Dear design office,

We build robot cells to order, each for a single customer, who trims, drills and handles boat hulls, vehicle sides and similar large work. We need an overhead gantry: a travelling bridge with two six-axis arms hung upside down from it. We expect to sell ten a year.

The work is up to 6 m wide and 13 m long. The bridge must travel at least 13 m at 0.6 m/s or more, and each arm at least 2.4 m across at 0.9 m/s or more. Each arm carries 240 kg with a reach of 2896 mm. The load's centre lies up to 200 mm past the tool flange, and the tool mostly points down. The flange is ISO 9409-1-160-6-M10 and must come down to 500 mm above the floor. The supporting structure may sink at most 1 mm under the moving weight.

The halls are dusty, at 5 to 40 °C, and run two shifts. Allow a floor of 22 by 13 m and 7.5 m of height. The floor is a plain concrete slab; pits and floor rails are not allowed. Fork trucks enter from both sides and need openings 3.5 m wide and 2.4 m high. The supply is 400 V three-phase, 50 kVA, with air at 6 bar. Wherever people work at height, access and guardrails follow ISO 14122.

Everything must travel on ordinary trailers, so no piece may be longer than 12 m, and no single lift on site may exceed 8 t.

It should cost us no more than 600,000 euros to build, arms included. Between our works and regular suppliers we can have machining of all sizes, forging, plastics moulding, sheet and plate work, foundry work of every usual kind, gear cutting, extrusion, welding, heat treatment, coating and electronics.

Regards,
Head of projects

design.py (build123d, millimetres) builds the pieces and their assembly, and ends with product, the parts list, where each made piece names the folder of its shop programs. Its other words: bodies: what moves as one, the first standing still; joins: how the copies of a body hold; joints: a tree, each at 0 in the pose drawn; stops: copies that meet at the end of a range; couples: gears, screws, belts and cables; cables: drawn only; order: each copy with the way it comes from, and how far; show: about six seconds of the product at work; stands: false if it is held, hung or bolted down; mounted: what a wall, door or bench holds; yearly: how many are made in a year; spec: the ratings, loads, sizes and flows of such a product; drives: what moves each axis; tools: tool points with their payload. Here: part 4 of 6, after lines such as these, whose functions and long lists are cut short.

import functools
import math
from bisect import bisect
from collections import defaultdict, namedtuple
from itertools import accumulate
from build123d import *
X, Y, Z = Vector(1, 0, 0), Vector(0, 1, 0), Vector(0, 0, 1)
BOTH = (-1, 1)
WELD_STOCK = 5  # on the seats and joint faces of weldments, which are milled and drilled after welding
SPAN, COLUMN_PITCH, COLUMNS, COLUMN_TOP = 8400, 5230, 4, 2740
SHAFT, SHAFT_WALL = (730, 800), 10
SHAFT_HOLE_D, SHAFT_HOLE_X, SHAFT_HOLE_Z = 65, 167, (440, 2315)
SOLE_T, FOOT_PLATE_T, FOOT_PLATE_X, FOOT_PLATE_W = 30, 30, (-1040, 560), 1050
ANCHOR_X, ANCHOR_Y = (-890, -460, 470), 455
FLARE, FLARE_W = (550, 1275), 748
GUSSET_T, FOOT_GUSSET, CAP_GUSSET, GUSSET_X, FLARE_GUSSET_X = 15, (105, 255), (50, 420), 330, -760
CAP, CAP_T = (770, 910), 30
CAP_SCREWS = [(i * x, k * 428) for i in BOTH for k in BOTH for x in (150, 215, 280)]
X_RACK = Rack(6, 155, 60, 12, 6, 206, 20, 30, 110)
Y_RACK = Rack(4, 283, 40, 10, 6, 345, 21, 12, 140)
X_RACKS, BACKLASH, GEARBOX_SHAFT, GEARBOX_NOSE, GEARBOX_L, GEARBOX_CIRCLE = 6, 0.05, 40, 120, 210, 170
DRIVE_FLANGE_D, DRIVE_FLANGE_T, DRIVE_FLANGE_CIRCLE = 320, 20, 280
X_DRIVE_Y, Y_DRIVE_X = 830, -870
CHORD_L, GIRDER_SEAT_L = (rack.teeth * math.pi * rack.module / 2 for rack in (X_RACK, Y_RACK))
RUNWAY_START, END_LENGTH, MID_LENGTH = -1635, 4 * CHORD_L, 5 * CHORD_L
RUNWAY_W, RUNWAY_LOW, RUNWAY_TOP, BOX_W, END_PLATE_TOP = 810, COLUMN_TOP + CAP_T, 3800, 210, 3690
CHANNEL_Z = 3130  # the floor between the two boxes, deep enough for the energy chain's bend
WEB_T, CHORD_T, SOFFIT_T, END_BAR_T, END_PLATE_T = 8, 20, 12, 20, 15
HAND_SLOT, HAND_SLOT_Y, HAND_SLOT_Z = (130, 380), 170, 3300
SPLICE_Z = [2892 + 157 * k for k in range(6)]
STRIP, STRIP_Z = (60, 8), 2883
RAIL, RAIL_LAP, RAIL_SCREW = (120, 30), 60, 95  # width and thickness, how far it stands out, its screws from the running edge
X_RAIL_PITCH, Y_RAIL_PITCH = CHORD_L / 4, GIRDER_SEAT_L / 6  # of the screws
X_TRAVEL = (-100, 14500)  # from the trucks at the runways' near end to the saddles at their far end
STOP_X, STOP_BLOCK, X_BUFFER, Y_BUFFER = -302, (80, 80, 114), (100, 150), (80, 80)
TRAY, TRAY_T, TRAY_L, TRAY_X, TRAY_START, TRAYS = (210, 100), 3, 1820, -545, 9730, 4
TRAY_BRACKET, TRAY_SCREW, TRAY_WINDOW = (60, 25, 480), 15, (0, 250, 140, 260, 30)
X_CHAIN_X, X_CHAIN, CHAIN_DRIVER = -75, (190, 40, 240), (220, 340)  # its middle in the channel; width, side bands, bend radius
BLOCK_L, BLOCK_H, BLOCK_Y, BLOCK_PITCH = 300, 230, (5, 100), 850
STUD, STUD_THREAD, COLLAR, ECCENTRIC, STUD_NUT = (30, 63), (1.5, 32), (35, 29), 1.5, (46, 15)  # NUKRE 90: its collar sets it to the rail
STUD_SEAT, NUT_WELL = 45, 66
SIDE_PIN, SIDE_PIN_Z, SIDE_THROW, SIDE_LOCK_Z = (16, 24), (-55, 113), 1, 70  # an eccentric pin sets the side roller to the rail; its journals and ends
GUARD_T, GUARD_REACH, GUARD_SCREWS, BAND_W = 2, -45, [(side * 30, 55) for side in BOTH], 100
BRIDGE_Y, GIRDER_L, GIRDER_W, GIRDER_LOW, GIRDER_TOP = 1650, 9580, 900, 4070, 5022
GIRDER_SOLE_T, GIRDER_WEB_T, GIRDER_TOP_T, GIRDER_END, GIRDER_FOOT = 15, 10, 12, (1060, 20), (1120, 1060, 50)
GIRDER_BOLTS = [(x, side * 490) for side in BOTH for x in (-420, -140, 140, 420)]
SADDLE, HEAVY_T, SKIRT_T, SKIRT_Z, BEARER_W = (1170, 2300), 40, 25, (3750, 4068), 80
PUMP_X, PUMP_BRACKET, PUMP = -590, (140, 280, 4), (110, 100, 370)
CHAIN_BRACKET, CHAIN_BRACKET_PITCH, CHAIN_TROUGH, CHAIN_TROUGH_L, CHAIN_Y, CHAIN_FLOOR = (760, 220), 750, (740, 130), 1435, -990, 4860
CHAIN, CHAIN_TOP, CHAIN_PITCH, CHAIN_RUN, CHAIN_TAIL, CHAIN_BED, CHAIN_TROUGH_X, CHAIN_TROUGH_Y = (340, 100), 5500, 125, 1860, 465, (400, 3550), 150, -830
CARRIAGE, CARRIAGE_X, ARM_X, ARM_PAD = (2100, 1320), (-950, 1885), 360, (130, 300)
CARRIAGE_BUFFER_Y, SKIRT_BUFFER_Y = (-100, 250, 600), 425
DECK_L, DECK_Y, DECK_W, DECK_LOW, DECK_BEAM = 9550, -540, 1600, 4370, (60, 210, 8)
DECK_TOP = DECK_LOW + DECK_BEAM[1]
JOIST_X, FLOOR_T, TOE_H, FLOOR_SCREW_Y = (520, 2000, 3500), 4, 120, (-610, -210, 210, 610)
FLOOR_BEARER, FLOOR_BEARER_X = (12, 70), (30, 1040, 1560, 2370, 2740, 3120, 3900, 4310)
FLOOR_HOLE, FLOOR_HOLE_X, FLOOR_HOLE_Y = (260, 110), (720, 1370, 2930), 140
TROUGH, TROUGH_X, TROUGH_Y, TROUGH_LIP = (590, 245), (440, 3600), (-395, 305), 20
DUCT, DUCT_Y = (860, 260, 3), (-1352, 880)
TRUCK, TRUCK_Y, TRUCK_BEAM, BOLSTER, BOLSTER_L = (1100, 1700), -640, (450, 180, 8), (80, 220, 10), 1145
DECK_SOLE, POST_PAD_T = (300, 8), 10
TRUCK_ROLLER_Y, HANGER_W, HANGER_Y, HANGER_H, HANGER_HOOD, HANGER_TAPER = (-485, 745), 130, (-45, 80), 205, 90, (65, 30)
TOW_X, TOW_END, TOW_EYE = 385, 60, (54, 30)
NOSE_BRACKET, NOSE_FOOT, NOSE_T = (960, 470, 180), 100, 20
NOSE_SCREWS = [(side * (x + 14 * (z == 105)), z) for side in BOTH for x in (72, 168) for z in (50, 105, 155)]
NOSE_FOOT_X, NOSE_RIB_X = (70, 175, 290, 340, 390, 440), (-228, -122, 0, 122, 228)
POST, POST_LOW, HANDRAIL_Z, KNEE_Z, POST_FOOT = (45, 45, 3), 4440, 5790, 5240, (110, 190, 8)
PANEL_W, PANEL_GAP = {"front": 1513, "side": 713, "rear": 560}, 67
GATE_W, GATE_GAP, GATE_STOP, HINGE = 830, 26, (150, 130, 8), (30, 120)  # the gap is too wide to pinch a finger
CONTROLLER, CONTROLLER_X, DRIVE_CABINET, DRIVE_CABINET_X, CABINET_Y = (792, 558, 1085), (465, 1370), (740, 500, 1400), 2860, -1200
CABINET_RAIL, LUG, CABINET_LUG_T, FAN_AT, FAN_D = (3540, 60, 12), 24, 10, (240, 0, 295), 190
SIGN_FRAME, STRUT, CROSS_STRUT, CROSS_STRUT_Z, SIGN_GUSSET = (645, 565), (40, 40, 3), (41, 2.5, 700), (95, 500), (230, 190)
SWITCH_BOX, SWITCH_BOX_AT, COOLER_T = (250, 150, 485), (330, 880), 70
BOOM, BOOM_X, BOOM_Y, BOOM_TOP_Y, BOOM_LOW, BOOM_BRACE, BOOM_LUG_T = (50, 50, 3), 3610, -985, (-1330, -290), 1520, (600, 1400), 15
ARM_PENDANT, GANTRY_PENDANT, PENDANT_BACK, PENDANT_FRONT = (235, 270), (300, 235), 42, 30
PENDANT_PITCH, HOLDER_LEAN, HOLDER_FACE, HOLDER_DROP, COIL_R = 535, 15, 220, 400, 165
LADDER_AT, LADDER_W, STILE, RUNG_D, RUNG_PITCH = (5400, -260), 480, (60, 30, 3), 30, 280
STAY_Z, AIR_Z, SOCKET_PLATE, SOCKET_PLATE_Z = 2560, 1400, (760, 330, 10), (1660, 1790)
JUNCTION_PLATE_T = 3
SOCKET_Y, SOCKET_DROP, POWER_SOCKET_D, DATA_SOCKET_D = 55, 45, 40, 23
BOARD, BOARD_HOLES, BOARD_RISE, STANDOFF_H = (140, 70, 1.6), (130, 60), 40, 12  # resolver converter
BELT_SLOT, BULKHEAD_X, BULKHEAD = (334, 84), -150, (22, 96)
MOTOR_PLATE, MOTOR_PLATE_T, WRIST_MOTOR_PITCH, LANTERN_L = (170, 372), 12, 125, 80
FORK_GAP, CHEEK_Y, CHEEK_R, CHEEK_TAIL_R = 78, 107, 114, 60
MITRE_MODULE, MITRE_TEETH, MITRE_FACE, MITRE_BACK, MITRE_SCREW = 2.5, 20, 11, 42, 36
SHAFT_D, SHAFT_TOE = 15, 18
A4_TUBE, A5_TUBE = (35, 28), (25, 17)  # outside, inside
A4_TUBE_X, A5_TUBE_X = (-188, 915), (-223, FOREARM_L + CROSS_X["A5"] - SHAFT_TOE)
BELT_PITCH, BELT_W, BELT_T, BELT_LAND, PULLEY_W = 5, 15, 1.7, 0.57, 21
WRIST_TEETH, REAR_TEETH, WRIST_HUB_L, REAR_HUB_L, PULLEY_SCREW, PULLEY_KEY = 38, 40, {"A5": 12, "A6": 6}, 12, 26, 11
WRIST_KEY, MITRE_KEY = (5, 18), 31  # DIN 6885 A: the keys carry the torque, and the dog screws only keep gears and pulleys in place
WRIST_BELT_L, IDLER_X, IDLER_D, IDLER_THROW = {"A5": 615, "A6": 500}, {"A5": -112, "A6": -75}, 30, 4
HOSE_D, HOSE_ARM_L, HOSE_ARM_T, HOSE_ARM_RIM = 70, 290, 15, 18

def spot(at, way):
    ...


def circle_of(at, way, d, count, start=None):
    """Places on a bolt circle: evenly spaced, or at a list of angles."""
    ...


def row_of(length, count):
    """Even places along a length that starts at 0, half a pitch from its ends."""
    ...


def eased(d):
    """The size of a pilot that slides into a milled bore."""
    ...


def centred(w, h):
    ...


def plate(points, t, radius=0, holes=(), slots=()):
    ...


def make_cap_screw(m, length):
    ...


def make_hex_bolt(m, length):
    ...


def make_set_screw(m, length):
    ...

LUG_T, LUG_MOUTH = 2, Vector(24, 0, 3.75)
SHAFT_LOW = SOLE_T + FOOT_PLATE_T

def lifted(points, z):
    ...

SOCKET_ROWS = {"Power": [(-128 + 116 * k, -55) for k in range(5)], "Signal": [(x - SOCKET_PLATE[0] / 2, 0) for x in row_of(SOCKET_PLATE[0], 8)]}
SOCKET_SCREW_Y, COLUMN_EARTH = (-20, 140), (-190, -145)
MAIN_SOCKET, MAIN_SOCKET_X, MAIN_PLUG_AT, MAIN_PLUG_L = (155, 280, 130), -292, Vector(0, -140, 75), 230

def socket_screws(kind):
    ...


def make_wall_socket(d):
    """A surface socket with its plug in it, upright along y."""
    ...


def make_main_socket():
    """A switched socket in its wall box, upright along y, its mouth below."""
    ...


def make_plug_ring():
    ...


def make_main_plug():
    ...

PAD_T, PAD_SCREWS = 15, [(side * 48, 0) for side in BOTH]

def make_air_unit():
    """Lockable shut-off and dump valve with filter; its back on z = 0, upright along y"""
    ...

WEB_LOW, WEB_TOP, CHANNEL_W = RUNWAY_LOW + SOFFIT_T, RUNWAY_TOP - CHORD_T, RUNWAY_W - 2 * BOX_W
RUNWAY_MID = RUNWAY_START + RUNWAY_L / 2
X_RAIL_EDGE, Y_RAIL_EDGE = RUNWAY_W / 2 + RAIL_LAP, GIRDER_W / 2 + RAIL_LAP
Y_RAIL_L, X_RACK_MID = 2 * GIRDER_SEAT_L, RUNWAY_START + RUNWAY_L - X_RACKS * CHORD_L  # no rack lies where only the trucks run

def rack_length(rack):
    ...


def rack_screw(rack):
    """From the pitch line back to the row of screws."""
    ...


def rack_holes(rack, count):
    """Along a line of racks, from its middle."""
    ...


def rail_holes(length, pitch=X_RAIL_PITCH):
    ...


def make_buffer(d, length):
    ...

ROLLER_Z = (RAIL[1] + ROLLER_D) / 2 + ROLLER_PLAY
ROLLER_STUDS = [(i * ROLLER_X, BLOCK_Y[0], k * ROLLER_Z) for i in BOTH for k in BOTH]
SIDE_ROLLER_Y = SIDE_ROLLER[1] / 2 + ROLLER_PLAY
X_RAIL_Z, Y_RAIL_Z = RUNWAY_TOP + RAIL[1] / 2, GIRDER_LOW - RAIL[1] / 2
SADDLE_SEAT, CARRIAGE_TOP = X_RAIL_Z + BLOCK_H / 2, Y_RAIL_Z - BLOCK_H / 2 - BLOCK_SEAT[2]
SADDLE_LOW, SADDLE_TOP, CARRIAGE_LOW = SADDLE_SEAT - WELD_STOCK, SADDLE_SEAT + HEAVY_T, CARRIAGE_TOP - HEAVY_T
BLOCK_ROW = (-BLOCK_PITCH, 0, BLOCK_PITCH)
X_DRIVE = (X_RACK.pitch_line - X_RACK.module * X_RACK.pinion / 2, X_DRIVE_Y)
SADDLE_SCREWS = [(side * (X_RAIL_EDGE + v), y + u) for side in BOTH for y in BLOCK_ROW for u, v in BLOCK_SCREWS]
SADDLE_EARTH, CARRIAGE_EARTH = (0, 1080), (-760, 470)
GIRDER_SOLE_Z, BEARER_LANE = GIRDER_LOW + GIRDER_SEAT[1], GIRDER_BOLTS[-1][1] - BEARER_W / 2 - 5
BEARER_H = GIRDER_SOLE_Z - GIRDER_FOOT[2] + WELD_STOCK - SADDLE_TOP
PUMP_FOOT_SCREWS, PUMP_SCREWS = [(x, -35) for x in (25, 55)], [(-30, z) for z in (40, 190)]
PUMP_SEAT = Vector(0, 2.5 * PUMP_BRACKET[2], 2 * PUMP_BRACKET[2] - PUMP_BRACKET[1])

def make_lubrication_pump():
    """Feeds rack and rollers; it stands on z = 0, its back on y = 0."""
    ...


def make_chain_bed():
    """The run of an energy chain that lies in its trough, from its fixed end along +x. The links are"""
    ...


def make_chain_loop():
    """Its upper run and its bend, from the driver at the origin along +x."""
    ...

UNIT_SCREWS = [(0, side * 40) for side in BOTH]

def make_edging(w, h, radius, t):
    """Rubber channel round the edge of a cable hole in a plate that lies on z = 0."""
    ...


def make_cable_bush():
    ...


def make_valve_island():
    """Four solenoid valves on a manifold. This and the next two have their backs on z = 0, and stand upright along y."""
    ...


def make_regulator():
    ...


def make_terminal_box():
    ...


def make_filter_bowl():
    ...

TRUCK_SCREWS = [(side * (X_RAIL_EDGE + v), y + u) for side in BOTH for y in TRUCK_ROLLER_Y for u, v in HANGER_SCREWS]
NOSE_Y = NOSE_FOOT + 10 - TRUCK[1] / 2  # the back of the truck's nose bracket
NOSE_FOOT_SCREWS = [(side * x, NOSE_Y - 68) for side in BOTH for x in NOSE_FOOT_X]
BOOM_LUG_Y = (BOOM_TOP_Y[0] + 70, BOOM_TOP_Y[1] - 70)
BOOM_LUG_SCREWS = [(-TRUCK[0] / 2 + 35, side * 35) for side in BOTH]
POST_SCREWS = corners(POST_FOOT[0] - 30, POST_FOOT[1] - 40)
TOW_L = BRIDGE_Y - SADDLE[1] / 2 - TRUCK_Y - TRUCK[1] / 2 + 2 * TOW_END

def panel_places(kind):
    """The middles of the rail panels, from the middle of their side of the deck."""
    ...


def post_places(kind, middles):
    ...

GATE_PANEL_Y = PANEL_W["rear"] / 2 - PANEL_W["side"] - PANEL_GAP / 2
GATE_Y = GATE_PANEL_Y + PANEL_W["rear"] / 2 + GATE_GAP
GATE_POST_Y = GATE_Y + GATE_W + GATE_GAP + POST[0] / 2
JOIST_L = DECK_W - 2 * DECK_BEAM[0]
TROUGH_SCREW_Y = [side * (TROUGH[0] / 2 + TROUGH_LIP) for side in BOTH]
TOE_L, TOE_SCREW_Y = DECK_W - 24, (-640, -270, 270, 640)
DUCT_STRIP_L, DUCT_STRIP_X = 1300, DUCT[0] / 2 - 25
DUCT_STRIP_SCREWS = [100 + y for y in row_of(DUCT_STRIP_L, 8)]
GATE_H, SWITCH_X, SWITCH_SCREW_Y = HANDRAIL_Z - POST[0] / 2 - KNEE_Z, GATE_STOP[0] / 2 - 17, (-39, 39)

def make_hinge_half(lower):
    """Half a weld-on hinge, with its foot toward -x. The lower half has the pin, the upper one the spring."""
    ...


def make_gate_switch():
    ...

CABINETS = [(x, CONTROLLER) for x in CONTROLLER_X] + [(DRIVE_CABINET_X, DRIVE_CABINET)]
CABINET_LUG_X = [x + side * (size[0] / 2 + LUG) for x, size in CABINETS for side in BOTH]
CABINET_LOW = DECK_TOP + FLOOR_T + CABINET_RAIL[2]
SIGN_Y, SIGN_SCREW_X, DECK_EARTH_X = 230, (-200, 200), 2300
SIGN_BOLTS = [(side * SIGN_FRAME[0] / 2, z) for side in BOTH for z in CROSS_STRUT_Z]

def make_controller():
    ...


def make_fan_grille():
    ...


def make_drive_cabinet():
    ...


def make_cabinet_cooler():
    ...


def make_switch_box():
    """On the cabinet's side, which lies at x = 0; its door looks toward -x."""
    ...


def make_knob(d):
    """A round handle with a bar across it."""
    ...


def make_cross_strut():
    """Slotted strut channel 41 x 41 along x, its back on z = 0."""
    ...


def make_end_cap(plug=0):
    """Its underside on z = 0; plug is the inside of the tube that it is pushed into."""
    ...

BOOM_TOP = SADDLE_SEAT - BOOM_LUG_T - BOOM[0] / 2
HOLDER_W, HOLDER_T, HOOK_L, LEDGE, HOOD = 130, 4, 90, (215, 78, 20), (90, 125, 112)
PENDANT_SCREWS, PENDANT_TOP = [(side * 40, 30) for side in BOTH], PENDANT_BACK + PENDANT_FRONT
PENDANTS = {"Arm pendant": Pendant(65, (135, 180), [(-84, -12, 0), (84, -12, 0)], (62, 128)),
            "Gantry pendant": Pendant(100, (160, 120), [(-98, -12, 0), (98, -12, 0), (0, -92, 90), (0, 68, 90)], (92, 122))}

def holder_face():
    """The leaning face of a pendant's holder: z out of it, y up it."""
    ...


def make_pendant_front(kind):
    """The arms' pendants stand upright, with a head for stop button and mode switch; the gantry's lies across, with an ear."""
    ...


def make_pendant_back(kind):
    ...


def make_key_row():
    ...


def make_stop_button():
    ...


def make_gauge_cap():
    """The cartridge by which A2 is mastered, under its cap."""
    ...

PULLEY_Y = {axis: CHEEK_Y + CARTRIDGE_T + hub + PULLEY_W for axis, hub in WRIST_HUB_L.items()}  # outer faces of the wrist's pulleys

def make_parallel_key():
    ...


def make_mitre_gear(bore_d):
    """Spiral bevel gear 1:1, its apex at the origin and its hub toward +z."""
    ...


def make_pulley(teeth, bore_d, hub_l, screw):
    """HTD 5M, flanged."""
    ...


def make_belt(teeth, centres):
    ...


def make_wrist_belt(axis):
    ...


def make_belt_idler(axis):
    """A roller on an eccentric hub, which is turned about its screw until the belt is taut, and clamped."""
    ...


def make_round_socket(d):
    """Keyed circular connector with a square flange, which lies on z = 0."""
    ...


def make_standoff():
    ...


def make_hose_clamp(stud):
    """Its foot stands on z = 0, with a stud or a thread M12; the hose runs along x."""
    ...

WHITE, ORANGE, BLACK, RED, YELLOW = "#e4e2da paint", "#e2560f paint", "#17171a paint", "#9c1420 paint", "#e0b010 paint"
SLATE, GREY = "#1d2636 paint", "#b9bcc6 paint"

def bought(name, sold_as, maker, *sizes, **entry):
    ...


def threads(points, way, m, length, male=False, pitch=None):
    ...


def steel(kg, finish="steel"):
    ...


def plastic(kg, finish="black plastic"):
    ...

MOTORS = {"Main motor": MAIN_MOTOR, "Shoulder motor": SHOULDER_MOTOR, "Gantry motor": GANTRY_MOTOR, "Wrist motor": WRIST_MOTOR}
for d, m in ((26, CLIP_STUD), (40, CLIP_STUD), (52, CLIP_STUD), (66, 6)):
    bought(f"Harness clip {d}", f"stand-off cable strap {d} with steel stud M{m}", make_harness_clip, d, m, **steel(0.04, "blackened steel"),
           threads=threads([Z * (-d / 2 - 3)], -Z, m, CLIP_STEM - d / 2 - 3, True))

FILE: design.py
for title, size in (("X buffer", X_BUFFER), ("Y buffer", Y_BUFFER)):
    bought(title, "cellular polyurethane buffer {} x {} with stud M12".format(*size), make_buffer, *size, material="TPU", finish="black rubber",
           grams=round(size[0] ** 2 * size[1] / 2000), threads=threads([(0, 0, 0)], -Z, 12, 20, True))
for title in ("Post hinge", "Gate hinge"):
    bought(title, "weld-on spring hinge 30 x 120, self-closing, torque 4 N m", make_hinge_half, title == "Post hinge", **steel(0.6, WHITE))
bought("Gate switch", "inductive safety switch 24 V, two channels, 88 x 25 x 13", make_gate_switch, **plastic(0.06))
bought("Air unit", "air service unit G1/2, 10 bar: lockable shut-off and dump valve, filter, two outlets", make_air_unit, **plastic(1.5, "#a4a6a8 plastic"))
bought("Floor edging", "rubber edging strip for 4 mm plate, cut to length", make_edging, *FLOOR_HOLE, 20, FLOOR_T, material="rubber", finish="black rubber", flexible=True)
bought("Cable bush", "rubber grommet, hole 90, wall 40", make_cable_bush, material="rubber", finish="black rubber", flexible=True)
bought("Chain bed", "energy chain 340 x 100, bend radius 270", make_chain_bed, **plastic(18))
bought("Chain loop", "energy chain 340 x 100, bend radius 270", make_chain_loop, **plastic(16))

bought("Power socket", "CEE surface socket and plug 400 V 32 A, five poles", make_wall_socket, 76, **plastic(0.9, "#b01820 plastic"))
for title, maker, kg, finish in (("Main socket", make_main_socket, 2.6, "#e6e6e2 plastic"), ("Main plug ring", make_plug_ring, 0.2, "#b01820 plastic"),
                                 ("Main plug", make_main_plug, 0.7, "#a4a6a8 plastic")):
    bought(title, "CEE switched wall socket and plug 400 V 63 A, five poles", maker, **plastic(kg, finish))
bought("Signal socket", "heavy-duty signal connector, 24 poles, with surface housing", make_wall_socket, 60, **plastic(0.5, "#a4a6a8 plastic"))
UNIT_THREADS = threads(lifted(UNIT_SCREWS, 0), Z, 6, 12)
bought("Valve island", "valve island 24 V, four 5/2 valves", make_valve_island, **plastic(1.2, "#263238 plastic"), threads=UNIT_THREADS)
bought("Regulator", "filter regulator and lubricator G3/8 with gauge", make_regulator, **plastic(0.6, "#263238 plastic"), threads=UNIT_THREADS)
bought("Filter bowl", "filter regulator and lubricator G3/8 with gauge", make_filter_bowl, **plastic(0.1, "#1f7a78 plastic"))
bought("Terminal box", "terminal box 24 V, 110 x 125 x 85", make_terminal_box, **plastic(0.5, "#c4c4c6 plastic"), threads=UNIT_THREADS)
bought("Lubrication pump", "lubrication pump 24 V with 400 ml cartridge", make_lubrication_pump, **plastic(2), threads=threads([(x, 0, z) for x, z in PUMP_SCREWS], Y, 8, 16))
CONTROLLER_NAME = "robot controller 400 V 13.5 kVA, seven axes, with main switch, fuses and fan"
CABINET_NAME = "drive cabinet 400 V 20 kVA, two axes, with main switch, fuses and cooler"
bought("Controller", CONTROLLER_NAME, make_controller, **steel(150, SLATE))
bought("Controller grille", CONTROLLER_NAME, make_fan_grille, **steel(0.5, "chrome"))
bought("Drive cabinet", CABINET_NAME, make_drive_cabinet, **steel(220, GREY),
       threads=threads([(x, SIGN_Y, DRIVE_CABINET[2]) for x in SIGN_SCREW_X], -Z, 10, 18))
bought("Drive cabinet cooler", CABINET_NAME, make_cabinet_cooler, **steel(40, SLATE))
bought("Switch box", CABINET_NAME, make_switch_box, **steel(12, "#8f8c88 paint"))
bought("Main switch", CABINET_NAME, make_knob, 66, **plastic(0.1, "red plastic"))
bought("Cooler lock", CABINET_NAME, make_knob, 44, **steel(0.1, "chrome"))
bought("Cooler cap", CABINET_NAME, make_end_cap, **plastic(0.02, "#e0b010 plastic"))
STRUT_NAME = f"slotted strut channel 41 x 41, {CROSS_STRUT[2]} long, with end caps"
bought("Cross strut", STRUT_NAME, make_cross_strut, **steel(1.8, "zinc steel"))
bought("Strut cap", STRUT_NAME, make_end_cap, **plastic(0.02, "#e0b010 plastic"))
bought("Post cap", "ribbed plug for square tube 40 x 3", make_end_cap, STRUT[0] - 2 * STRUT[2], material="LDPE", finish="#e0b010 plastic", grams=20)
for title, kind in PENDANTS.items():
    label = f"{title.lower()} 24 V with touch screen and stop button"
    bought(title, label, make_pendant_front, title, **plastic(0.5, "#2b2c31 plastic"))
    bought(f"{title} back", label, make_pendant_back, title, **plastic(0.4, "#e2560f plastic" if title == "Arm pendant" else "#2b2c31 plastic"),
           threads=threads([(u, v - kind.rise, 0) for u, v in PENDANT_SCREWS], Z, 6, 14))
    bought(f"{title} screen", label, plate, centred(*kind.screen), 1, 3, material="glass", finish="#565a6e plastic", grams=60)
    bought(f"{title} keys", label, make_key_row, **plastic(0.01, "#c4c4c6 plastic"))
    bought(f"{title} stop button", label, make_stop_button, **plastic(0.02, "red plastic"))
bought("Motor socket", "circular power connector M40, 630 V 70 A", make_round_socket, POWER_SOCKET_D, **steel(0.2, "nickel"))
bought("Data socket", "circular signal connector M23, 17 poles", make_round_socket, DATA_SOCKET_D, **steel(0.07, "nickel"))
bought("Standoff", f"hexagon standoff M3 x {STANDOFF_H}, male and female", make_standoff, material="brass", finish="brass", grams=2,
       threads=threads([(0, 0, 0)], -Z, 3, JUNCTION_PLATE_T, True) + threads([Z * STANDOFF_H], -Z, 3, 7))
bought("Stud clamp", f"hose clamp {HOSE_D} with stud M12", make_hose_clamp, True, **plastic(0.2), threads=threads([(0, 0, 0)], -Z, 12, HOSE_ARM_T, True))
bought("Hose clamp", f"hose clamp {HOSE_D} with steel thread insert M12", make_hose_clamp, False, **plastic(0.2), threads=threads([(0, 0, 0)], Z, 12, 22))
for title, d in (("Mitre gear", SHAFT_D), ("Tube mitre gear", A5_TUBE[0])):
    bought(title, f"spiral mitre gear module {MITRE_MODULE}, {MITRE_TEETH} teeth, bore {d} with keyway, hardened and ground", make_mitre_gear, d, **steel(0.17),
           threads=threads([(d / 2, 0, MITRE_SCREW)], X, 6, 7))
PULLEYS = {"Motor pulley": (REAR_TEETH, SHAFT_D, REAR_HUB_L, PULLEY_SCREW), "A4 pulley": (REAR_TEETH, A4_TUBE[0], BULKHEAD_X - A4_TUBE_X[0] - PULLEY_W, PULLEY_SCREW),
           "A5 pulley": (REAR_TEETH, A5_TUBE[0], REAR_HUB_L, PULLEY_SCREW), **{f"{axis} wrist pulley": (WRIST_TEETH, SHAFT_D, hub, PULLEY_KEY) for axis, hub in WRIST_HUB_L.items()}}
for title, size in PULLEYS.items():
    bought(title, f"timing pulley HTD 5M, {size[0]} teeth, 15 mm belt, bore {size[1]} with keyway", make_pulley, *size, **steel(0.35),
           threads=threads([(size[1] / 2, 0, size[3])], X, 6, 7 if size[3] > PULLEY_W else 22))
BELT_NAME, BELT_RUBBER = "timing belt round-tooth 5 mm, 15 wide, endless, {} long", {"material": "rubber", "finish": "black rubber", "grams": 25, "flexible": True}
bought("Motor belt", BELT_NAME.format(REAR_TEETH * BELT_PITCH + 2 * WRIST_MOTOR_PITCH), make_belt, REAR_TEETH, WRIST_MOTOR_PITCH, **BELT_RUBBER)
for title, size in WRIST_BELT_L.items():
    bought(f"{title} belt", BELT_NAME.format(size), make_wrist_belt, title, **BELT_RUBBER)
    bought(f"{title} belt idler", f"eccentric belt tensioner {IDLER_D} x {PULLEY_Y[title] - CHEEK_Y - 1}, sealed", make_belt_idler, title, **steel(0.09))
bought("Parallel key", "parallel key DIN 6885 A {0} x {0} x {1}".format(*WRIST_KEY), make_parallel_key, material="steel", finish="steel")
bought("Gauge cap", "mastering cartridge M12 with protective cap", make_gauge_cap, **plastic(0.08, "#e6e6e2 plastic"), threads=threads([(0, 0, 0)], -Z, 12, 11, True))

# ======== Where each copy stands, what it is joined to, and in which order it goes in ========
PLACES, BODIES, JOINS = defaultdict(list), defaultdict(list, frame=[]), []
JOINTS, COUPLES, DRIVES, TOOLS, CABLES, MOTOR_SEATS, EARTHS = [], [], [], [], [], {}, {}
HERE, ARM_SEAT = Location(), Plane(origin=(ARM_X, 0, CARRIAGE_LOW - HEAVY_T), x_dir=-Y, z_dir=-Z).location
SCREW_KINDS = {"Cap screw": ("ISO4762", make_cap_screw, "blackened steel"), "Painted screw": ("ISO4762", make_cap_screw, ORANGE),
               "Hex bolt": ("ISO4017", make_hex_bolt, "zinc steel"), "Set screw": ("ISO4026", make_set_screw, "blackened steel")}


def lay(at, x_way, z_way):
    return Plane(origin=at, x_dir=x_way, z_dir=z_way).location


def listed(copies):
    return copies if isinstance(copies, list) else [copies]


class Group:
    """Pieces that are put together before they go into the machine; places and ways count in the group's own frame."""

    def __init__(self, name, body, frame=HERE, steps=None):
        self.name, self.body, self.frame, self.steps = name, body, frame, [] if steps is None else steps

    def on(self, frame=HERE, body=None):
        """The same group, seen from another frame or for another body."""
        return Group(self.name, body or self.body, self.frame * frame, self.steps)

    def aside(self, name, frame=HERE, body=None):
        return Group(f"{self.name} {name}".strip(), body or self.body, self.frame * frame)

    def point(self, at):
        return [round(v, 4) for v in (self.frame * Pos(at)).position]

    def way(self, way):
        return [round(v, 7) for v in (self.frame * Pos(way)).position - self.frame.position]

    def along(self, *points):
        return [(self.body, Vector(self.point(p))) for p in points]

    def copy(self, name, place=HERE, **joins):
        PLACES[name].append(self.frame * place)
        copy = f"{name}-{len(PLACES[name])}"
        BODIES[self.body].append(copy)
        JOINS.extend([copy, other, kind] for kind, others in joins.items() for other in listed(others))
        return copy

    def step(self, copies, way=None, travel=300):
        if isinstance(way, list):
            how = {"path": [self.way(move) for move in way]}
        elif isinstance(way, str):
            how = {"in_place": way}
        else:
            how = {} if way is None else {"from": self.way(way), "travel": travel}
        self.steps.append({"put": copies, **how})

    def put(self, name, places=HERE, way=None, travel=300, **joins):
        copies = [self.copy(name, place, **joins) for place in listed(places)]
        self.step(copies, way, travel)
        return copies if isinstance(places, list) else copies[0]

    def mount(self, group, way=None, travel=500):
        self.steps.append({"group": group.name, "steps": group.steps})
        self.step(["@" + group.name], way, travel)

    def screws(self, m, length, points, way, kind="Cap screw", path=None):
        standard, maker, finish = SCREW_KINDS[kind]
        name = bought(f"{kind} M{m}x{length}", f"{standard} M{m}x{length}", maker, m, length, finish=finish)
        return self.put(name, [spot(p, way) for p in points], path or way, length + 10)

    def bolts(self, grip, points, way):
        """M6 screws with lock nuts, through sheet that is too thin to tap."""
        self.screws(6, 20, points, way)
        self.put("Lock nut", [spot(Vector(p) - way * grip, -way) for p in points], -way, 20)

    def hinge(self, name, on, at=(0, 0, 0), way=Z, **more):
        JOINTS.append({"name": name, "type": "hinge", "on": on, "moves": self.body, "at": self.point(at), "axis": self.way(way), **more})


def couple(follows, drive, between, **how):
    COUPLES.append({"follows": follows, "drive": drive, "between": between, **how})


def place_motor(group, title, rotor_body, way=-Z, travel=90, turn=0):
    """Puts a motor at the group's origin; gives its stator and its rotor."""
    fixed = [group.copy(f"{title} {part}") for part in ("case", "stator", "brake", "resolver")]
    rotor = group.on(body=rotor_body).copy(f"{title} rotor", Rot(0, 0, turn))
    group.step([*fixed, rotor], way, travel)
    MOTOR_SEATS[rotor_body.rpartition(" ")[0]] = group, MOTORS[title]
    return fixed[1], rotor


def screw_motor(group, title, length):
    motor = MOTORS[title]
    group.screws(motor.screw, length, circle_of(Z * -motor.flange, Z, motor.circle, 4), -Z)


def earth(group, name):
    """An earth lug at the group's origin, on a bare face and under a screw of its own."""
    group.put("Earth lug", HERE, Z, 20)
    group.screws(6, 10, [Z * LUG_T], Z)
    EARTHS[name] = group.along(LUG_MOUTH + (90, 0, 30), LUG_MOUTH + X * 35, LUG_MOUTH)


def build_column(site, side, k):
    foot = site.on(Pos(side * SPAN / 2, k * COLUMN_PITCH, 0) * Rot(0, 0, 90 + 90 * side))
    foot.put("Sole strip", [Pos(0, i * ANCHOR_Y, 0) for i in BOTH], Z)
    column = foot.aside(f"{SIDES[side]} column {k + 1}")
    x, y = SHAFT[0] / 2, SHAFT[1] / 2
    base = column.put("Column foot", Pos(0, 0, SOLE_T))
    inner = column.put("Column half", Pos(0, 0, SHAFT_LOW), Z, weld=base)
    outer = column.put("Column half", Pos(0, 0, SHAFT_LOW) * Rot(0, 0, 180), Z - X, weld=[base, inner])
    cheeks = column.put("Flare side", [lay((-x, v, SHAFT_LOW), -X, Y) for v in (-FLARE_W / 2, FLARE_W / 2 - SHAFT_WALL)], Z - X, weld=[base, outer])
    column.put("Flare back", lay((-x - FLARE[0], 0, SHAFT_LOW), (FLARE[0], 0, FLARE[1]), (-FLARE[1], 0, FLARE[0])), Z - X, weld=cheeks)
    cap = column.put("Column cap", Pos(0, 0, COLUMN_TOP - CAP_T), Z, weld=[inner, outer])
    for i, cheek in zip(BOTH, cheeks):
        for u, v, wall in ((GUSSET_X, y, inner), (-GUSSET_X, y, outer), (FLARE_GUSSET_X, FLARE_W / 2, cheek)):
            column.put("Foot gusset", lay((u, i * v, SHAFT_LOW), Y * i, X * i), Y * i + Z, weld=[base, wall])
            if wall != cheek:
                column.put("Cap gusset", lay((u, i * v, COLUMN_TOP - CAP_T), Y * i, X * -i), Y * i, weld=[cap, wall])
        column.put("Foot gusset", lay((x, i * GUSSET_X, SHAFT_LOW), X, -Y), X + Z, weld=[base, inner])
    kind = ("Power", "Signal")[side > 0]
    panel = lay((0, side * y, SOCKET_PLATE_Z[side > 0]), X * -side, Y * side)
    if k == 2:
        column.put(f"{kind} socket plate", panel, Y * side, weld=[inner, outer])
    air = lay((-SHAFT_HOLE_X, -y, AIR_Z), X, -Y)
    if (side, k) == (1, 2):
        column.put("Column pad", air, -Y, weld=outer)
    if (side, k) == (1, 0):
        column.put("Column pad", lay((-x, -LADDER_AT[1] - LADDER_W / 2, STAY_Z), Y, -X), -X, weld=outer)
    foot.mount(column, Z)
    anchors = [Vector(u, i * ANCHOR_Y, SHAFT_LOW) for u in ANCHOR_X for i in BOTH]
    foot.put("Anchor nut", [Pos(p) for p in anchors], Z, 40)
    foot.screws(24, 120, [p + Z * 62 for p in anchors], Z, "Hex bolt")
    if k == 2:
        wall = foot.on(panel * Pos(0, 0, SOCKET_PLATE[2]))
        wall.put(f"{kind} socket", [Pos(at) for at in SOCKET_ROWS[kind]], Z)
        if kind == "Power":
            unit = wall.on(Pos(MAIN_SOCKET_X, 0, 0))
            unit.step([unit.copy("Main socket"), *[unit.copy(name, spot(MAIN_PLUG_AT, -Y)) for name in ("Main plug ring", "Main plug")]], Z)
        wall.screws(6, 14, lifted(socket_screws(kind), 6), Z, path=[Z * 200])
        earth(wall.on(lay(COLUMN_EARTH, -Y, Z)), kind)
    if (side, k) == (1, 2):
        wall = foot.on(air * Pos(0, 0, PAD_T))
        wall.put("Air unit", HERE, Z)
        wall.screws(10, 20, lifted(PAD_SCREWS, 8), Z, path=[Z * 100])


def build_runway(site, side):
    line = site.on(Pos(side * SPAN / 2, 0, 0))
    box_x, stops, chords = (RUNWAY_W - BOX_W) / 2, [], {}
    starts = (RUNWAY_START, RUNWAY_START + END_LENGTH, RUNWAY_START + END_LENGTH + MID_LENGTH)
    for k, (start, length, kind) in enumerate(zip(starts, (END_LENGTH, MID_LENGTH, END_LENGTH), ("End", "Mid", "End"))):
        beam, end = line.aside(f"{SIDES[side]} runway {k + 1}"), start + length
        soffit = beam.put(f"{kind} soffit", lay((0, start, RUNWAY_LOW), Y, Z))
        inner = beam.put(f"{kind} inner web", [lay((x, start, WEB_LOW), Y, X) for x in (-CHANNEL_W / 2 - WEB_T, CHANNEL_W / 2)], Z, weld=soffit)
        beam.put("Runway diaphragm", [lay((0, start + y, WEB_LOW), X, -Y) for y in row_of(length, round(length / 1500))], Z, 1100, weld=inner)
        floor = beam.put(f"{kind} channel floor", lay((0, start, CHANNEL_Z - WEB_T), Y, Z), Z, weld=inner)
        for i, web in zip(BOTH, inner):
            outer = beam.put(f"{kind} outer web", lay((i * RUNWAY_W / 2 - WEB_T * (i > 0), start, WEB_LOW), Y, X), X * i, weld=soffit)
            beam.put(f"{kind} strip", lay((i * RUNWAY_W / 2, start, STRIP_Z), Y, X * i), X * i, weld=outer)
            chords[i] = []
            for n in range(round(length / CHORD_L)):
                place = lay((0, start + (n + (i > 0)) * CHORD_L, WEB_TOP), Y * -i, Z)
                chords[i].append(beam.put("Runway chord", place, Z, weld=[web, outer, *chords[i][-1:]]))
            beam.put("End bar", lay((i * box_x, start + END_BAR_T, RUNWAY_LOW), X, -Y), -Y, weld=[outer, chords[i][0]])
            beam.put("Tapped end bar", lay((i * box_x, end - END_BAR_T, RUNWAY_LOW), -X, Y), Y, weld=[outer, chords[i][-1]])
        for i, y in zip(BOTH, (start + END_BAR_T, end - END_BAR_T)):
            beam.put("Runway end plate" if k == 1 + i else "Splice plate", lay((0, y, RUNWAY_LOW), X * -i, Y * i), Y * i, weld=[soffit, floor])
        beam.put("Runway pad", [Pos(0, n * COLUMN_PITCH, COLUMN_TOP) for n in range(COLUMNS) if start < n * COLUMN_PITCH < end], -Z, weld=soffit)
        if kind == "End":
            facing = 1 - k
            at = Vector(STOP_X, BRIDGE_Y + X_TRAVEL[k // 2] - facing * (STOP_BLOCK[1] + X_BUFFER[1]), RUNWAY_TOP + WELD_STOCK)
            beam.put("Stop block", lay(at, X * facing, Z), Z, weld=chords[-1][int((at.Y - start) / CHORD_L)])
            stops.append((at + Vector(0, facing * STOP_BLOCK[1] / 2, STOP_BLOCK[2] / 2), Y * facing))
        brackets = [TRAY_START + n * TRAY_L for n in range(TRAYS + 1)]
        if side < 0 and k:
            beam.put("Tray bracket", [lay((TRAY_X - TRAY[0] / 2, y, RUNWAY_LOW - TRAY_BRACKET[1] / 2), Y, X) for y in brackets if start < y < end], -Z, weld=soffit)
        line.mount(beam, Z, 1200)
        if k:
            for i in BOTH:
                for z in SPLICE_Z:
                    way_out = [Y * (HAND_SLOT_Y - 10), Z * (HAND_SLOT_Z - z), X * i * 300]
                    line.screws(20, 40, [(i * box_x, start + END_BAR_T, z)], Y, "Hex bolt", way_out)
    line.screws(20, 55, [(x, n * COLUMN_PITCH + y, COLUMN_TOP - CAP_T) for n in range(COLUMNS) for x, y in CAP_SCREWS], -Z)
    rails = [("End rail", starts[0], END_LENGTH), ("Mid rail", starts[1], MID_LENGTH / 2), ("Mid rail", RUNWAY_MID, MID_LENGTH / 2), ("End rail", starts[2], END_LENGTH)]
    for name, start, length in rails:
        line.put(name, [lay((i * (X_RAIL_EDGE - RAIL[0] / 2), start, X_RAIL_Z), X * i, Y) for i in BOTH], Z)
        line.screws(16, 50, [(i * (X_RAIL_EDGE - RAIL_SCREW), start + y, RUNWAY_TOP + RAIL[1]) for i in BOTH for y in rail_holes(length)], Z)
    racks = lay_racks(line.on(lay((0, X_RACK_MID, RUNWAY_TOP), -Y, Z)), "Runway rack", X_RACK, X_RACKS)
    return racks, [line.put("X buffer", spot(at, way), way, 30) for at, way in stops]


def lay_racks(seat, name, rack, count):
    """A line of racks along x, on z = 0, their teeth toward -y."""
    racks = [seat.put(name, lay(((k - count / 2) * rack_length(rack), rack.pitch_line - rack.module + rack.size / 2, rack.size / 2), -Y, X), Z) for k in range(count)]
    seat.screws(rack.screw, rack.size + 20, [(x, rack.pitch_line + rack_screw(rack), rack.size) for x in rack_holes(rack, count)], Z)
    return racks


def place_rollers(group, seats):
    """Cam rollers in the bores at these mouths, which look toward -y, and their nuts."""
    group.put("Cam roller", [spot(p, -Y) for p in seats], -Y, 100)
    group.put("Roller nut", [spot(Vector(p) + (ECCENTRIC, STUD_SEAT, 0), Y) for p in seats], Y, 70)


def build_block(site, name, place, guiding=True):
    roller_block = site.aside(name, place)
    roller_block.put("Roller housing")
    if guiding:
        roller_block.put("Side roller", Pos(SIDE_THROW, SIDE_ROLLER_Y, 0), -Y, 100)
        roller_block.put("Roller pin", Pos(0, SIDE_ROLLER_Y, 0), Z, 180)
        roller_block.screws(12, 12, [(0, SIDE_ROLLER_Y + eased(SIDE_PIN[1]) / 2 + 12, SIDE_LOCK_Z)], Y, "Set screw", [Y * 70])
    place_rollers(roller_block, ROLLER_STUDS)
    roller_block.put("Block guard", lay((0, BLOCK_Y[1], 0), X, -Y), Z)
    roller_block.put("Block band", lay((-BAND_W / 2, 0, 0), Y, X), Z)
    roller_block.screws(6, 12, lifted(GUARD_SCREWS, BLOCK_H / 2 + 2 * GUARD_T), Z)
    site.on(place).mount(roller_block, [Y * 100, Z * -500])


def build_drive(site, name, axis, place, rack, rack_copy, toward_rack, along, gap):
    """Motor, gearbox and pinion. along: the way the slide runs; gap: how far the pinion stands that way from the middle of a tooth gap."""
    size, title = axis[0], "Gantry motor"
    drive = site.aside(f"{name} drive", place)
    radius = rack.module * rack.pinion / 2
    sense = -Vector(drive.way(Z)).cross(toward_rack).dot(along)
    rolled = Vector(drive.way(X)).get_signed_angle(toward_rack, Vector(drive.way(Z))) + sense * math.degrees(gap / radius)
    shaft, rotor = drive.on(Rot(0, 0, rolled), f"{name} pinion"), drive.on(Pos(0, 0, -GEARBOX_L), f"{name} rotor")
    parts = [drive.copy(f"{size} gearbox case"), shaft.copy(f"{size} gearbox output"), rotor.copy(f"{size} gearbox input")]
    drive.step(parts)
    drive.put("Drive flange", HERE, Z)
    drive.screws(10, 25, circle_of(Z * -11, Z, GEARBOX_CIRCLE, 6), Z)
    wheel = shaft.put("Runway pinion" if axis == "X" else "Bridge pinion", Pos(0, 0, rack.reach), Z, press=parts[1])  # shrunk on, over its key
    motor = place_motor(rotor.on(body=site.body), title, rotor.body)
    screw_motor(rotor.on(body=site.body), title, 35)
    site.on(place).mount(drive, -Z, 300)
    site.on(place).screws(12, 55, circle_of(Z * -DRIVE_FLANGE_T, Z, DRIVE_FLANGE_CIRCLE, 8), -Z)
    shaft.hinge(shaft.body, site.body)
    rotor.hinge(rotor.body, site.body)
    couple(shaft.body, axis, [wheel, rack_copy], ratio=round(sense) * math.degrees(1 / radius))
    couple(rotor.body, shaft.body, parts[:0:-1], ratio=rack.ratio, unit=True)
    return list(motor)


def thrust(torque, rack):
    return round(torque * rack.ratio * 0.95 / (rack.module * rack.pinion / 2000), -1)


def build_saddle(site, side, racks):
    """The left runway guides the bridge sideways; on the right one it floats."""
    seat = site.on(Pos(side * SPAN / 2, 0, 0))
    for i in BOTH:
        for y in BLOCK_ROW:
            build_block(seat, f"X block {len(PLACES['Roller housing']) + 1}", lay((i * X_RAIL_EDGE, y, X_RAIL_Z), Y * i, -Z), side < 0)
    saddle = seat.aside(f"{SIDES[side]} saddle")
    deck = saddle.put("Saddle plate", Pos(0, 0, SADDLE_SEAT))
    saddle.put("Saddle bearer", [lay((-480, i * GIRDER_BOLTS[-1][1], SADDLE_TOP + BEARER_H / 2), Y, X) for i in BOTH], Z, weld=deck)
    saddle.put("Striker", lay((STOP_X, 0, SADDLE_LOW), X, -Z), -Z, weld=deck)
    for i in BOTH:
        saddle.put("Saddle skirt", lay((i * SADDLE[0] / 2, 0, SKIRT_Z[0]), Y * i, X * i), X * i, weld=deck)
    seat.mount(saddle, Z)
    seat.screws(16, 60, lifted(SADDLE_SCREWS, SADDLE_TOP), Z)
    earth(seat.on(lay((*SADDLE_EARTH, SADDLE_TOP), X * -side, Z)), f"X {SIDES[side]}")
    buffers = seat.put("Y buffer", [spot((-side * (SADDLE[0] / 2 + SKIRT_T), i * SKIRT_BUFFER_Y, CARRIAGE_LOW + HEAVY_T / 2), X * -side) for i in BOTH], X * -side, 30)
    edge = seat.on(Pos(PUMP_X, SADDLE[1] / 2, SADDLE_TOP))
    pump = edge.aside(f"{SIDES[side]} pump")
    pump.put("Pump bracket", lay((-PUMP_BRACKET[0] / 2, 0, 0), Y, X))
    pump.put("Lubrication pump", Pos(PUMP_SEAT), Y)
    pump.screws(8, 16, [PUMP_SEAT + (x, -PUMP_BRACKET[2], z) for x, z in PUMP_SCREWS], -Y)
    edge.mount(pump, Y)
    edge.screws(8, 16, lifted(PUMP_FOOT_SCREWS, PUMP_BRACKET[2]), Z)
    gap = BRIDGE_Y + X_DRIVE_Y - X_RACK_MID
    return build_drive(seat, f"X {SIDES[side]}", "X", lay((*X_DRIVE, SADDLE_TOP), -X, -Z), X_RACK, racks[-1], X, Y, gap), buffers


def build_girder(site):
    girder = site.aside("girder")
    low = GIRDER_SOLE_Z + GIRDER_SOLE_T
    sole = girder.put("Girder sole", Pos(0, 0, GIRDER_SOLE_Z))
    ribs = girder.put("Girder diaphragm", [lay((x - GIRDER_L / 2, 0, low), Y, X) for x in row_of(GIRDER_L, 7)], Z, weld=sole)
    webs = [girder.put("Girder web", lay((0, i * (GIRDER_W / 2 - GIRDER_WEB_T), low), X * -i, Y * i), Y * i, weld=[sole, *ribs]) for i in BOTH]
    top = girder.put("Girder top", Pos(0, 0, GIRDER_TOP - GIRDER_TOP_T), Z, weld=webs)
    for i in BOTH:
        girder.put("Girder end", lay((i * GIRDER_L / 2, 0, GIRDER_LOW), Y * i, X * i), X * i, weld=[top, *webs])
        girder.put("Girder foot", Pos(i * SPAN / 2, 0, GIRDER_SOLE_Z - GIRDER_FOOT[2]), -Z, weld=sole)
        for k in range(4):
            girder.put("Girder seat", lay((i * (k - 2) * GIRDER_SEAT_L, 0, GIRDER_SOLE_Z), X * i, -Z), -Z, weld=sole)
        brackets = girder.put("Chain bracket", [lay((i * k * CHAIN_BRACKET_PITCH + WEB_T / 2, -GIRDER_W / 2, CHAIN_FLOOR), -Y, -X) for k in range(1, 6)], -Y, weld=webs[0])
        for k in range(3):
            girder.put("Chain trough", lay((i * (CHAIN_TROUGH_X + k * CHAIN_TROUGH_L), CHAIN_TROUGH_Y, CHAIN_FLOOR), Y * i, X * i), Z, weld=brackets[2 * k:2 * k + 2])
    for start in (-Y_RAIL_L, 0):
        girder.put("Bridge rail", [lay((start, i * (Y_RAIL_EDGE - RAIL[0] / 2), Y_RAIL_Z), Y * i, X) for i in BOTH], -Z)
        girder.screws(16, 50, [(start + x, i * (Y_RAIL_EDGE - RAIL_SCREW), GIRDER_LOW - RAIL[1]) for i in BOTH for x in rail_holes(Y_RAIL_L, Y_RAIL_PITCH)], -Z)
    racks = lay_racks(girder.on(lay((0, 0, GIRDER_LOW), -X, -Z)), "Bridge rack", Y_RACK, 2)
    site.mount(girder, Z, 800)
    heads = [Vector(i * SPAN / 2 + x, y, GIRDER_SOLE_Z) for i in BOTH for x, y in GIRDER_BOLTS]
    site.screws(20, 80, [p for p in heads if p.Y < 0], Z, path=[Z * 90, Y * -1200])  # in under the chain trough
    site.screws(20, 80, [p for p in heads if p.Y > 0], Z)
    return racks[::-1]


POST_Y, BEAM_Z = -POST_FOOT[2] - POST[0] / 2, (DECK_LOW + DECK_TOP) / 2
HINGE_AT = [Vector(GATE_Y - GATE_GAP / 2, HINGE[0] / 2 + 1 - POST_FOOT[2], KNEE_Z + z) for z in (110, GATE_H - 110)]


def screw_posts(site, places):
    site.screws(8, 16, [(x + u, -POST_FOOT[2], BEAM_Z + v) for x in places for u, v, _ in POST_SCREWS], -Y)


def build_gate(site):
    """Opens toward the deck, until it meets the front handrail; its springs shut it. Drawn like a rail panel."""
    build_panel(site, "rear", Pos(GATE_PANEL_Y, 0, 0), [Pos(at - X * GATE_PANEL_Y) for at in HINGE_AT])
    jamb = site.aside("gate post")
    post = jamb.put("Gate post", Pos(GATE_POST_Y, POST_Y, POST_LOW))
    jamb.put("Post foot", lay((GATE_POST_Y, 0, BEAM_Z), X, -Y), Y, weld=post)
    tab = jamb.on(lay((GATE_POST_Y + POST[0] / 2 - GATE_STOP[0] / 2, POST_Y - POST[0] / 2, KNEE_Z + GATE_H / 2), -X, Y))
    stop = tab.put("Gate stop", Pos(0, 0, -GATE_STOP[2]), -Z, weld=post)
    tab.put("Gate switch", Pos(SWITCH_X, 0, 0), Z)
    tab.screws(4, 20, [(SWITCH_X, y, 13) for y in SWITCH_SCREW_Y], Z)
    site.mount(jamb, [Y * -30, Z * 1500])
    screw_posts(site, [GATE_POST_Y])
    gate, near = site.aside("gate", body="gate"), GATE_Y + POST[0] / 2
    first = gate.put("Gate stile", lay((near, POST_Y, KNEE_Z), -X, Z))
    rails = [gate.put("Gate rail", lay((near, POST_Y, KNEE_Z + GATE_H * (i > 0)), Z * i, X), Z * i, weld=first) for i in BOTH]
    last = gate.put("Gate stile", lay((near + GATE_W - POST[0], POST_Y, KNEE_Z), X, Z), X, weld=rails)
    gate.put("Gate hinge", [lay(at, -X, -Z) for at in HINGE_AT], -X, weld=first)
    site.mount(gate, [Z * 50, X * 5, Y * 300])
    reach, out, corner = GATE_W + GATE_GAP / 2 - 2 * POST[2], HINGE[0] / 2 + 1 + 2 * POST[2], 2 * POST[2]
    swing = math.degrees(math.atan2(out, reach) + math.acos((corner - DECK_W / 2 - POST_FOOT[2] - HINGE_AT[0].X) / math.hypot(reach, out)))
    gate.hinge("gate", site.body, HINGE_AT[0], range=[0, round(swing, 2)], holds_by=["Post hinge-1", "Gate hinge-1"])
    return [{"joint": "gate", "at": at, "between": [last, other]} for at, other in zip(JOINTS[-1]["range"], (stop, "Front handrail-6"))]


def build_panel(site, kind, place, hinges=None):
    """A rail panel along x, on the beam's face at y = 0, with the deck toward +y."""
    panel = site.aside(f"rail panel {len(PLACES['Post']) // 2 + 1}", place)
    x, y = (PANEL_W[kind] - POST[0]) / 2, POST_Y
    top = panel.put(f"{kind.title()} handrail", lay((-x, y, HANDRAIL_Z - POST[0] / 2), Z, X))
    posts = panel.put("Post", [lay((i * x, y, POST_LOW), X * i, Z) for i in BOTH], -Z, weld=top)
    panel.put(f"{kind.title()} knee rail", lay((POST[0] / 2 - x, y, KNEE_Z), Z, X), Y, weld=posts)
    for i, post in zip(BOTH, posts):
        panel.put("Post foot", lay((i * x, 0, BEAM_Z), X, -Y), Y, weld=post)
    if hinges:
        panel.put("Post hinge", hinges, X, weld=posts[1])
    site.on(place).mount(panel, [Y * -30, Z * 1500])
    screw_posts(site.on(place), [-x, x])

def build_deck(site):
    deck = site.aside("deck", Pos(0, DECK_Y, 0))
    x, y, z = DECK_L / 2 - DECK_BEAM[0], JOIST_L / 2, BEAM_Z

    def post_pads(beam, out, along, reach, places):
        deck.put("Post pad", [lay(out * (reach - POST_PAD_T) + along * u + Z * z, along, out) for u in places], out, weld=beam)

    front = [deck.put("Long beam", lay((0, -y, z), -Z, -X))]
    front.append(deck.put("Long beam", lay((0, -y, z), Z, X), X, weld=front[0]))
    rear = []
    for i, beam in zip(BOTH, front):
        joists = deck.put("Joist", [lay((i * u, -y, z), -X, Y) for u in JOIST_X], Z, weld=beam)
        places = [lay((i * u, -y, DECK_TOP - FLOOR_BEARER[1] / 2), -X, Y) for u in FLOOR_BEARER_X]
        bearers = deck.put("Floor bearer", places, Z, weld=beam)
        rear.append(deck.put("Long beam", lay((0, y, z), Z * -i, X * i), Y, weld=joists + bearers + rear))
        end = deck.put("Side beam", lay((i * x, -y, z), Z * i, Y), X * i, weld=[beam, rear[-1]])
        for kind, out, edge in (("front", -Y, beam), ("rear", Y, rear[-1])):
            post_pads(edge, out, X * i, DECK_W / 2, post_places(kind, panel_places(kind)))
        posts = post_places("side", [k * panel_places("side")[0] for k in BOTH]) if i < 0 else [*post_places("rear", [GATE_PANEL_Y]), GATE_POST_Y]
        post_pads(end, X * i, Y, DECK_L / 2, posts)
        places = [lay((i * DECK_L / 2, v, DECK_LOW - BOLSTER[1] / 2), Z * i, X * -i) for v in (-DECK_W / 2, DECK_W / 2 - BOLSTER[0])]
        bolsters = [deck.put("Bolster", place, -Z, weld=edge) for place, edge in zip(places, (beam, rear[-1]))]
        deck.put("Deck sole", Pos(i * (DECK_L - DECK_SOLE[0]) / 2, 0, DECK_LOW - DECK_SOLE[1]), -Z, weld=[end, *bolsters])
        truck = deck.on(Pos(i * SPAN / 2, TRUCK_Y - DECK_Y, SADDLE_TOP))
        spine = truck.put("Truck beam", lay((0, NOSE_Y + NOSE_T, TRUCK_BEAM[1] / 2), -X, Y), -Z, weld=bolsters)
        truck.put("Truck beam end", lay((0, NOSE_Y + NOSE_T, 0), X, -Y), -Y, weld=spine)
        sole = truck.put("Truck plate", Pos(0, 0, -HEAVY_T), -Z, weld=spine)
        truck.put("Chain driver", lay((X_CHAIN_X, TRUCK[1] / 2, SADDLE_LOW - SADDLE_TOP), X, -Y), -Z, weld=sole)
    duct_at = lay((0, DUCT_Y[0] - DECK_Y, DECK_LOW - DUCT[1]), -X, Y)
    duct = deck.put("Cable duct", duct_at, -Z, weld=front + rear)
    deck.put("Duct end", duct_at * Pos(0, 0, -DUCT[2]), -Y, weld=duct)
    deck.put("Duct end", duct_at * Pos(0, 0, DUCT_Y[1] - DUCT_Y[0]), Y, weld=duct)
    deck.on(duct_at).put("Duct strip", [lay((i * DUCT_STRIP_X, 0, 0), X, -Y) for i in BOTH], -Y)
    deck.on(duct_at).bolts(6 + DUCT[2], [(i * DUCT_STRIP_X, -6, v) for i in BOTH for v in DUCT_STRIP_SCREWS], -Y)
    deck.put("Cable trough", [lay((i * TROUGH_X[0], v, DECK_LOW), Y * i, X * i) for i in BOTH for v in TROUGH_Y], -Z)
    deck.screws(8, 12, [(i * u, v + w, DECK_LOW - TRAY_T) for i in BOTH for u in JOIST_X for v in TROUGH_Y for w in TROUGH_SCREW_Y], -Z)
    for i in BOTH:
        floor = deck.aside(f"{SIDES[i]} floor")
        floor.put("Deck floor" if i < 0 else "Cabinet floor", lay((0, 0, DECK_TOP), Y * i, X * i))
        board, end, places = ("Toe board", -TOE_L / 2, TOE_SCREW_Y) if i < 0 else ("Short toe board", GATE_Y - GATE_GAP, TOE_SCREW_Y[:2])
        floor.put(board, lay((i * DECK_L / 2, end, DECK_TOP + FLOOR_T), X * i, Y * -i), Z)
        floor.bolts(2 * FLOOR_T, [(i * (DECK_L / 2 - 80), v, DECK_TOP + 2 * FLOOR_T) for v in places], Z)
        deck.mount(floor, Z)
        truck = deck.on(Pos(i * SPAN / 2, TRUCK_Y - DECK_Y, SADDLE_TOP))
        nose = truck.aside(f"{SIDES[i]} nose")
        foot = nose.put("Nose foot")
        upright = nose.put("Nose plate", lay((0, NOSE_Y, 0), X, -Y), Z, weld=foot)
        nose.put("Nose rib", [lay((u + 6, NOSE_Y - NOSE_T, NOSE_T), -Y, -X) for u in NOSE_RIB_X], Z - Y, weld=[foot, upright])
        truck.mount(nose, -Y)
        truck.screws(16, 40, lifted(NOSE_FOOT_SCREWS, NOSE_T), Z)
        truck.screws(16, 40, [(u, NOSE_Y - NOSE_T, v) for u, v in NOSE_SCREWS], -Y)
        for k in BOTH:
            for v in TRUCK_ROLLER_Y:
                place = lay((i * SPAN / 2 + k * X_RAIL_EDGE, TRUCK_Y + v, X_RAIL_Z), Y * k, -Z)
                wheels = site.aside(f"truck hanger {len(PLACES['Truck hanger']) + 1}", place)
                wheels.put("Truck hanger")
                place_rollers(wheels, [(0, BLOCK_Y[0], n * ROLLER_Z) for n in BOTH])
                site.on(place).mount(wheels, Y)
    deck.put("Cabinet rail", [Pos(0, v, DECK_TOP + FLOOR_T) for v in FLOOR_SCREW_Y[:2]], Z)
    deck.screws(8, 25, [(u, v, CABINET_LOW) for u in JOIST_X for v in FLOOR_SCREW_Y[:2]], Z)
    deck.screws(8, 12, [(i * u, v, DECK_TOP + FLOOR_T) for i in BOTH for u in JOIST_X for v in FLOOR_SCREW_Y if i < 0 or v > 0], Z)
    earth(deck.on(Pos(DECK_EARTH_X, FLOOR_SCREW_Y[1], CABINET_LOW)), "deck")
    deck.put("Floor edging", [Pos(u, FLOOR_HOLE_Y, DECK_TOP) for u in FLOOR_HOLE_X], "wound")  # it is pushed on, all round the rim
    site.mount(deck, [Y * -700, Z * 800])
    for i in BOTH:
        truck = site.on(Pos(i * SPAN / 2, TRUCK_Y, SADDLE_TOP))
        truck.screws(16, 60, lifted(TRUCK_SCREWS, 0), Z)
        for k in BOTH:
            pins = [Vector(k * TOW_X, TRUCK[1] / 2 - TOW_END + v, 0) for v in (0, TOW_L)]
            under = SADDLE_LOW - SADDLE_TOP - TOW_EYE[1]
            truck.put("Tow link", Pos(pins[0] + Z * (under + TOW_EYE[1] / 2)), [Y * 55, X * k * 400])
            truck.screws(20, 100, pins, Z, "Hex bolt", [Z * 120, X * k * 500])
            for pin, way in zip(pins, (Y, -Y)):
                truck.put("Tow nut", spot(pin + Z * under, -Z), [Z * -27, way * (TOW_L / 2), X * k * 400])
    for u, size in CABINETS:
        stand = site.on(Pos(u, CABINET_Y, CABINET_LOW))
        if size == CONTROLLER:
            stand.step([stand.copy("Controller"), stand.copy("Controller grille", spot(FAN_AT, -Y))], Z)
        else:
            (w, _, high), box = size, Vector(-size[0] / 2, *SWITCH_BOX_AT)
            fittings = [("Drive cabinet", HERE), ("Drive cabinet cooler", HERE), ("Switch box", Pos(box)), ("Cooler lock", spot((0, -COOLER_T, high - 125), -Y)),
                        ("Main switch", spot(box + (-SWITCH_BOX[0], SWITCH_BOX[1] / 2, SWITCH_BOX[2] / 2), -X)),
                        *[("Cooler cap", spot((k * (w / 2 - 45), -COOLER_T, high - 58), -Y)) for k in BOTH]]
            stand.step([stand.copy(*fitting) for fitting in fittings], Z)
    site.screws(10, 20, [(u, DECK_Y + v, CABINET_LOW + CABINET_LUG_T) for u in CABINET_LUG_X for v in FLOOR_SCREW_Y[:2]], Z)
    roof = site.on(Pos(DRIVE_CABINET_X, CABINET_Y + SIGN_Y + 35, CABINET_LOW + DRIVE_CABINET[2]))
    sign = roof.aside("sign")
    foot, back = sign.put("Sign foot"), STRUT[1] / 2 + CROSS_STRUT[0]
    for u in (-SIGN_FRAME[0] / 2, SIGN_FRAME[0] / 2):
        post = sign.put("Sign post", Pos(u, 0, 6), Z, weld=foot)
        sign.put("Sign gusset", lay((u + 2 - math.copysign(11, u), -STRUT[1] / 2, 6), -Y, -X), Z - Y, weld=[foot, post])
        sign.put("Post cap", Pos(u, 0, 6 + SIGN_FRAME[1]), Z, 30, press=post)
    for v in CROSS_STRUT_Z:
        strut = sign.on(spot((0, STRUT[1] / 2, v), Y))
        strut.step([strut.copy("Cross strut"), *[strut.copy("Strut cap", spot((k * CROSS_STRUT[2] / 2, 0, CROSS_STRUT[0] / 2), X * k)) for k in BOTH]], Z)
    sign.put("Sign plate", lay((0, back, 0), -X, Y), Y)
    sign.screws(8, 100, [(u, -STRUT[1] / 2, v) for u, v in SIGN_BOLTS], -Y)
    sign.put("Strut nut", [spot((u, back + 3, v), Y) for u, v in SIGN_BOLTS], Y, 30)
    roof.mount(sign, Z)
    roof.screws(10, 20, [(u, -35, 6) for u in SIGN_SCREW_X], Z)
    for i in BOTH:
        for u in panel_places("front"):
            build_panel(site, "front", Pos(i * u, DECK_Y - DECK_W / 2, 0))
        build_panel(site, "side", Pos(-DECK_L / 2, DECK_Y + i * panel_places("side")[0], 0) * Rot(0, 0, -90))
        build_panel(site, "rear", Pos(i * panel_places("rear")[0], DECK_Y + DECK_W / 2, 0) * Rot(0, 0, 180))
    return build_gate(site.on(Pos(DECK_L / 2, DECK_Y, 0) * Rot(0, 0, 90)))


def build_boom(site):
    boom, half = site.aside("boom"), BOOM[0] / 2
    head = boom.put("Boom head", lay((BOOM_X, BOOM_TOP_Y[0], BOOM_TOP), X, Y))
    boom.put("Boom lug", [Pos(SPAN / 2, y, BOOM_TOP + half) for y in BOOM_LUG_Y], Z, weld=head)
    post = boom.put("Boom post", Pos(BOOM_X, BOOM_Y, BOOM_LOW + half), -Z, weld=head)
    for i in BOTH:
        boom.put("Boom brace", lay((BOOM_X + i * 15 - 4, BOOM_Y + half, BOOM_TOP - half), Y, X), X * i, weld=[head, post])
    cross = boom.put("Boom bar", lay((BOOM_X, BOOM_Y - PENDANT_PITCH - HOLDER_W / 2 - 50, BOOM_LOW), X, Y), -Z, weld=post)
    holders = [lay((BOOM_X - half - HOLDER_T / 2, BOOM_Y + k * PENDANT_PITCH + HOLDER_W / 2, BOOM_LOW), X, -Y) for k in (-1, 0, 1)]
    kinds = ("Arm pendant", "Gantry pendant", "Arm pendant")
    for holder, copy, kind in zip(holders, boom.put("Pendant holder", holders, -X, weld=cross), kinds):
        if kind == "Arm pendant":
            ledge = lay((LEDGE[0] / 2, PENDANTS[kind].rise - ARM_PENDANT[1] / 2, 0), Z, -X)
            boom.on(holder * holder_face().location).put("Pendant ledge", ledge, Z, weld=copy)
            boom.on(holder).put("Pendant hood", Pos(half, half, (HOLDER_W - HOOD[0]) / 2 + PENDANTS[kind].stop[0]), Y, weld=cross)
    site.mount(boom, -X)
    site.screws(12, 35, [(SPAN / 2 + u, y + v, BOOM_TOP + half) for y in BOOM_LUG_Y for u, v in BOOM_LUG_SCREWS], -Z)
    for holder, kind in zip(holders, kinds):
        seat, size = site.on(holder * holder_face().location), PENDANTS[kind]
        pad = seat.on(Pos(0, size.rise, 0))
        parts = [pad.copy(kind), pad.copy(f"{kind} back"), pad.copy(f"{kind} screen", Pos(0, -12, PENDANT_TOP)), pad.copy(f"{kind} stop button", Pos(*size.stop, PENDANT_TOP + 2))]
        pad.step(parts + [pad.copy(f"{kind} keys", Pos(u, v, PENDANT_TOP) * Rot(0, 0, turn)) for u, v, turn in size.keys], [X * -240, Z * 200])
        seat.screws(6, 16, lifted(PENDANT_SCREWS, -HOLDER_T), -Z)
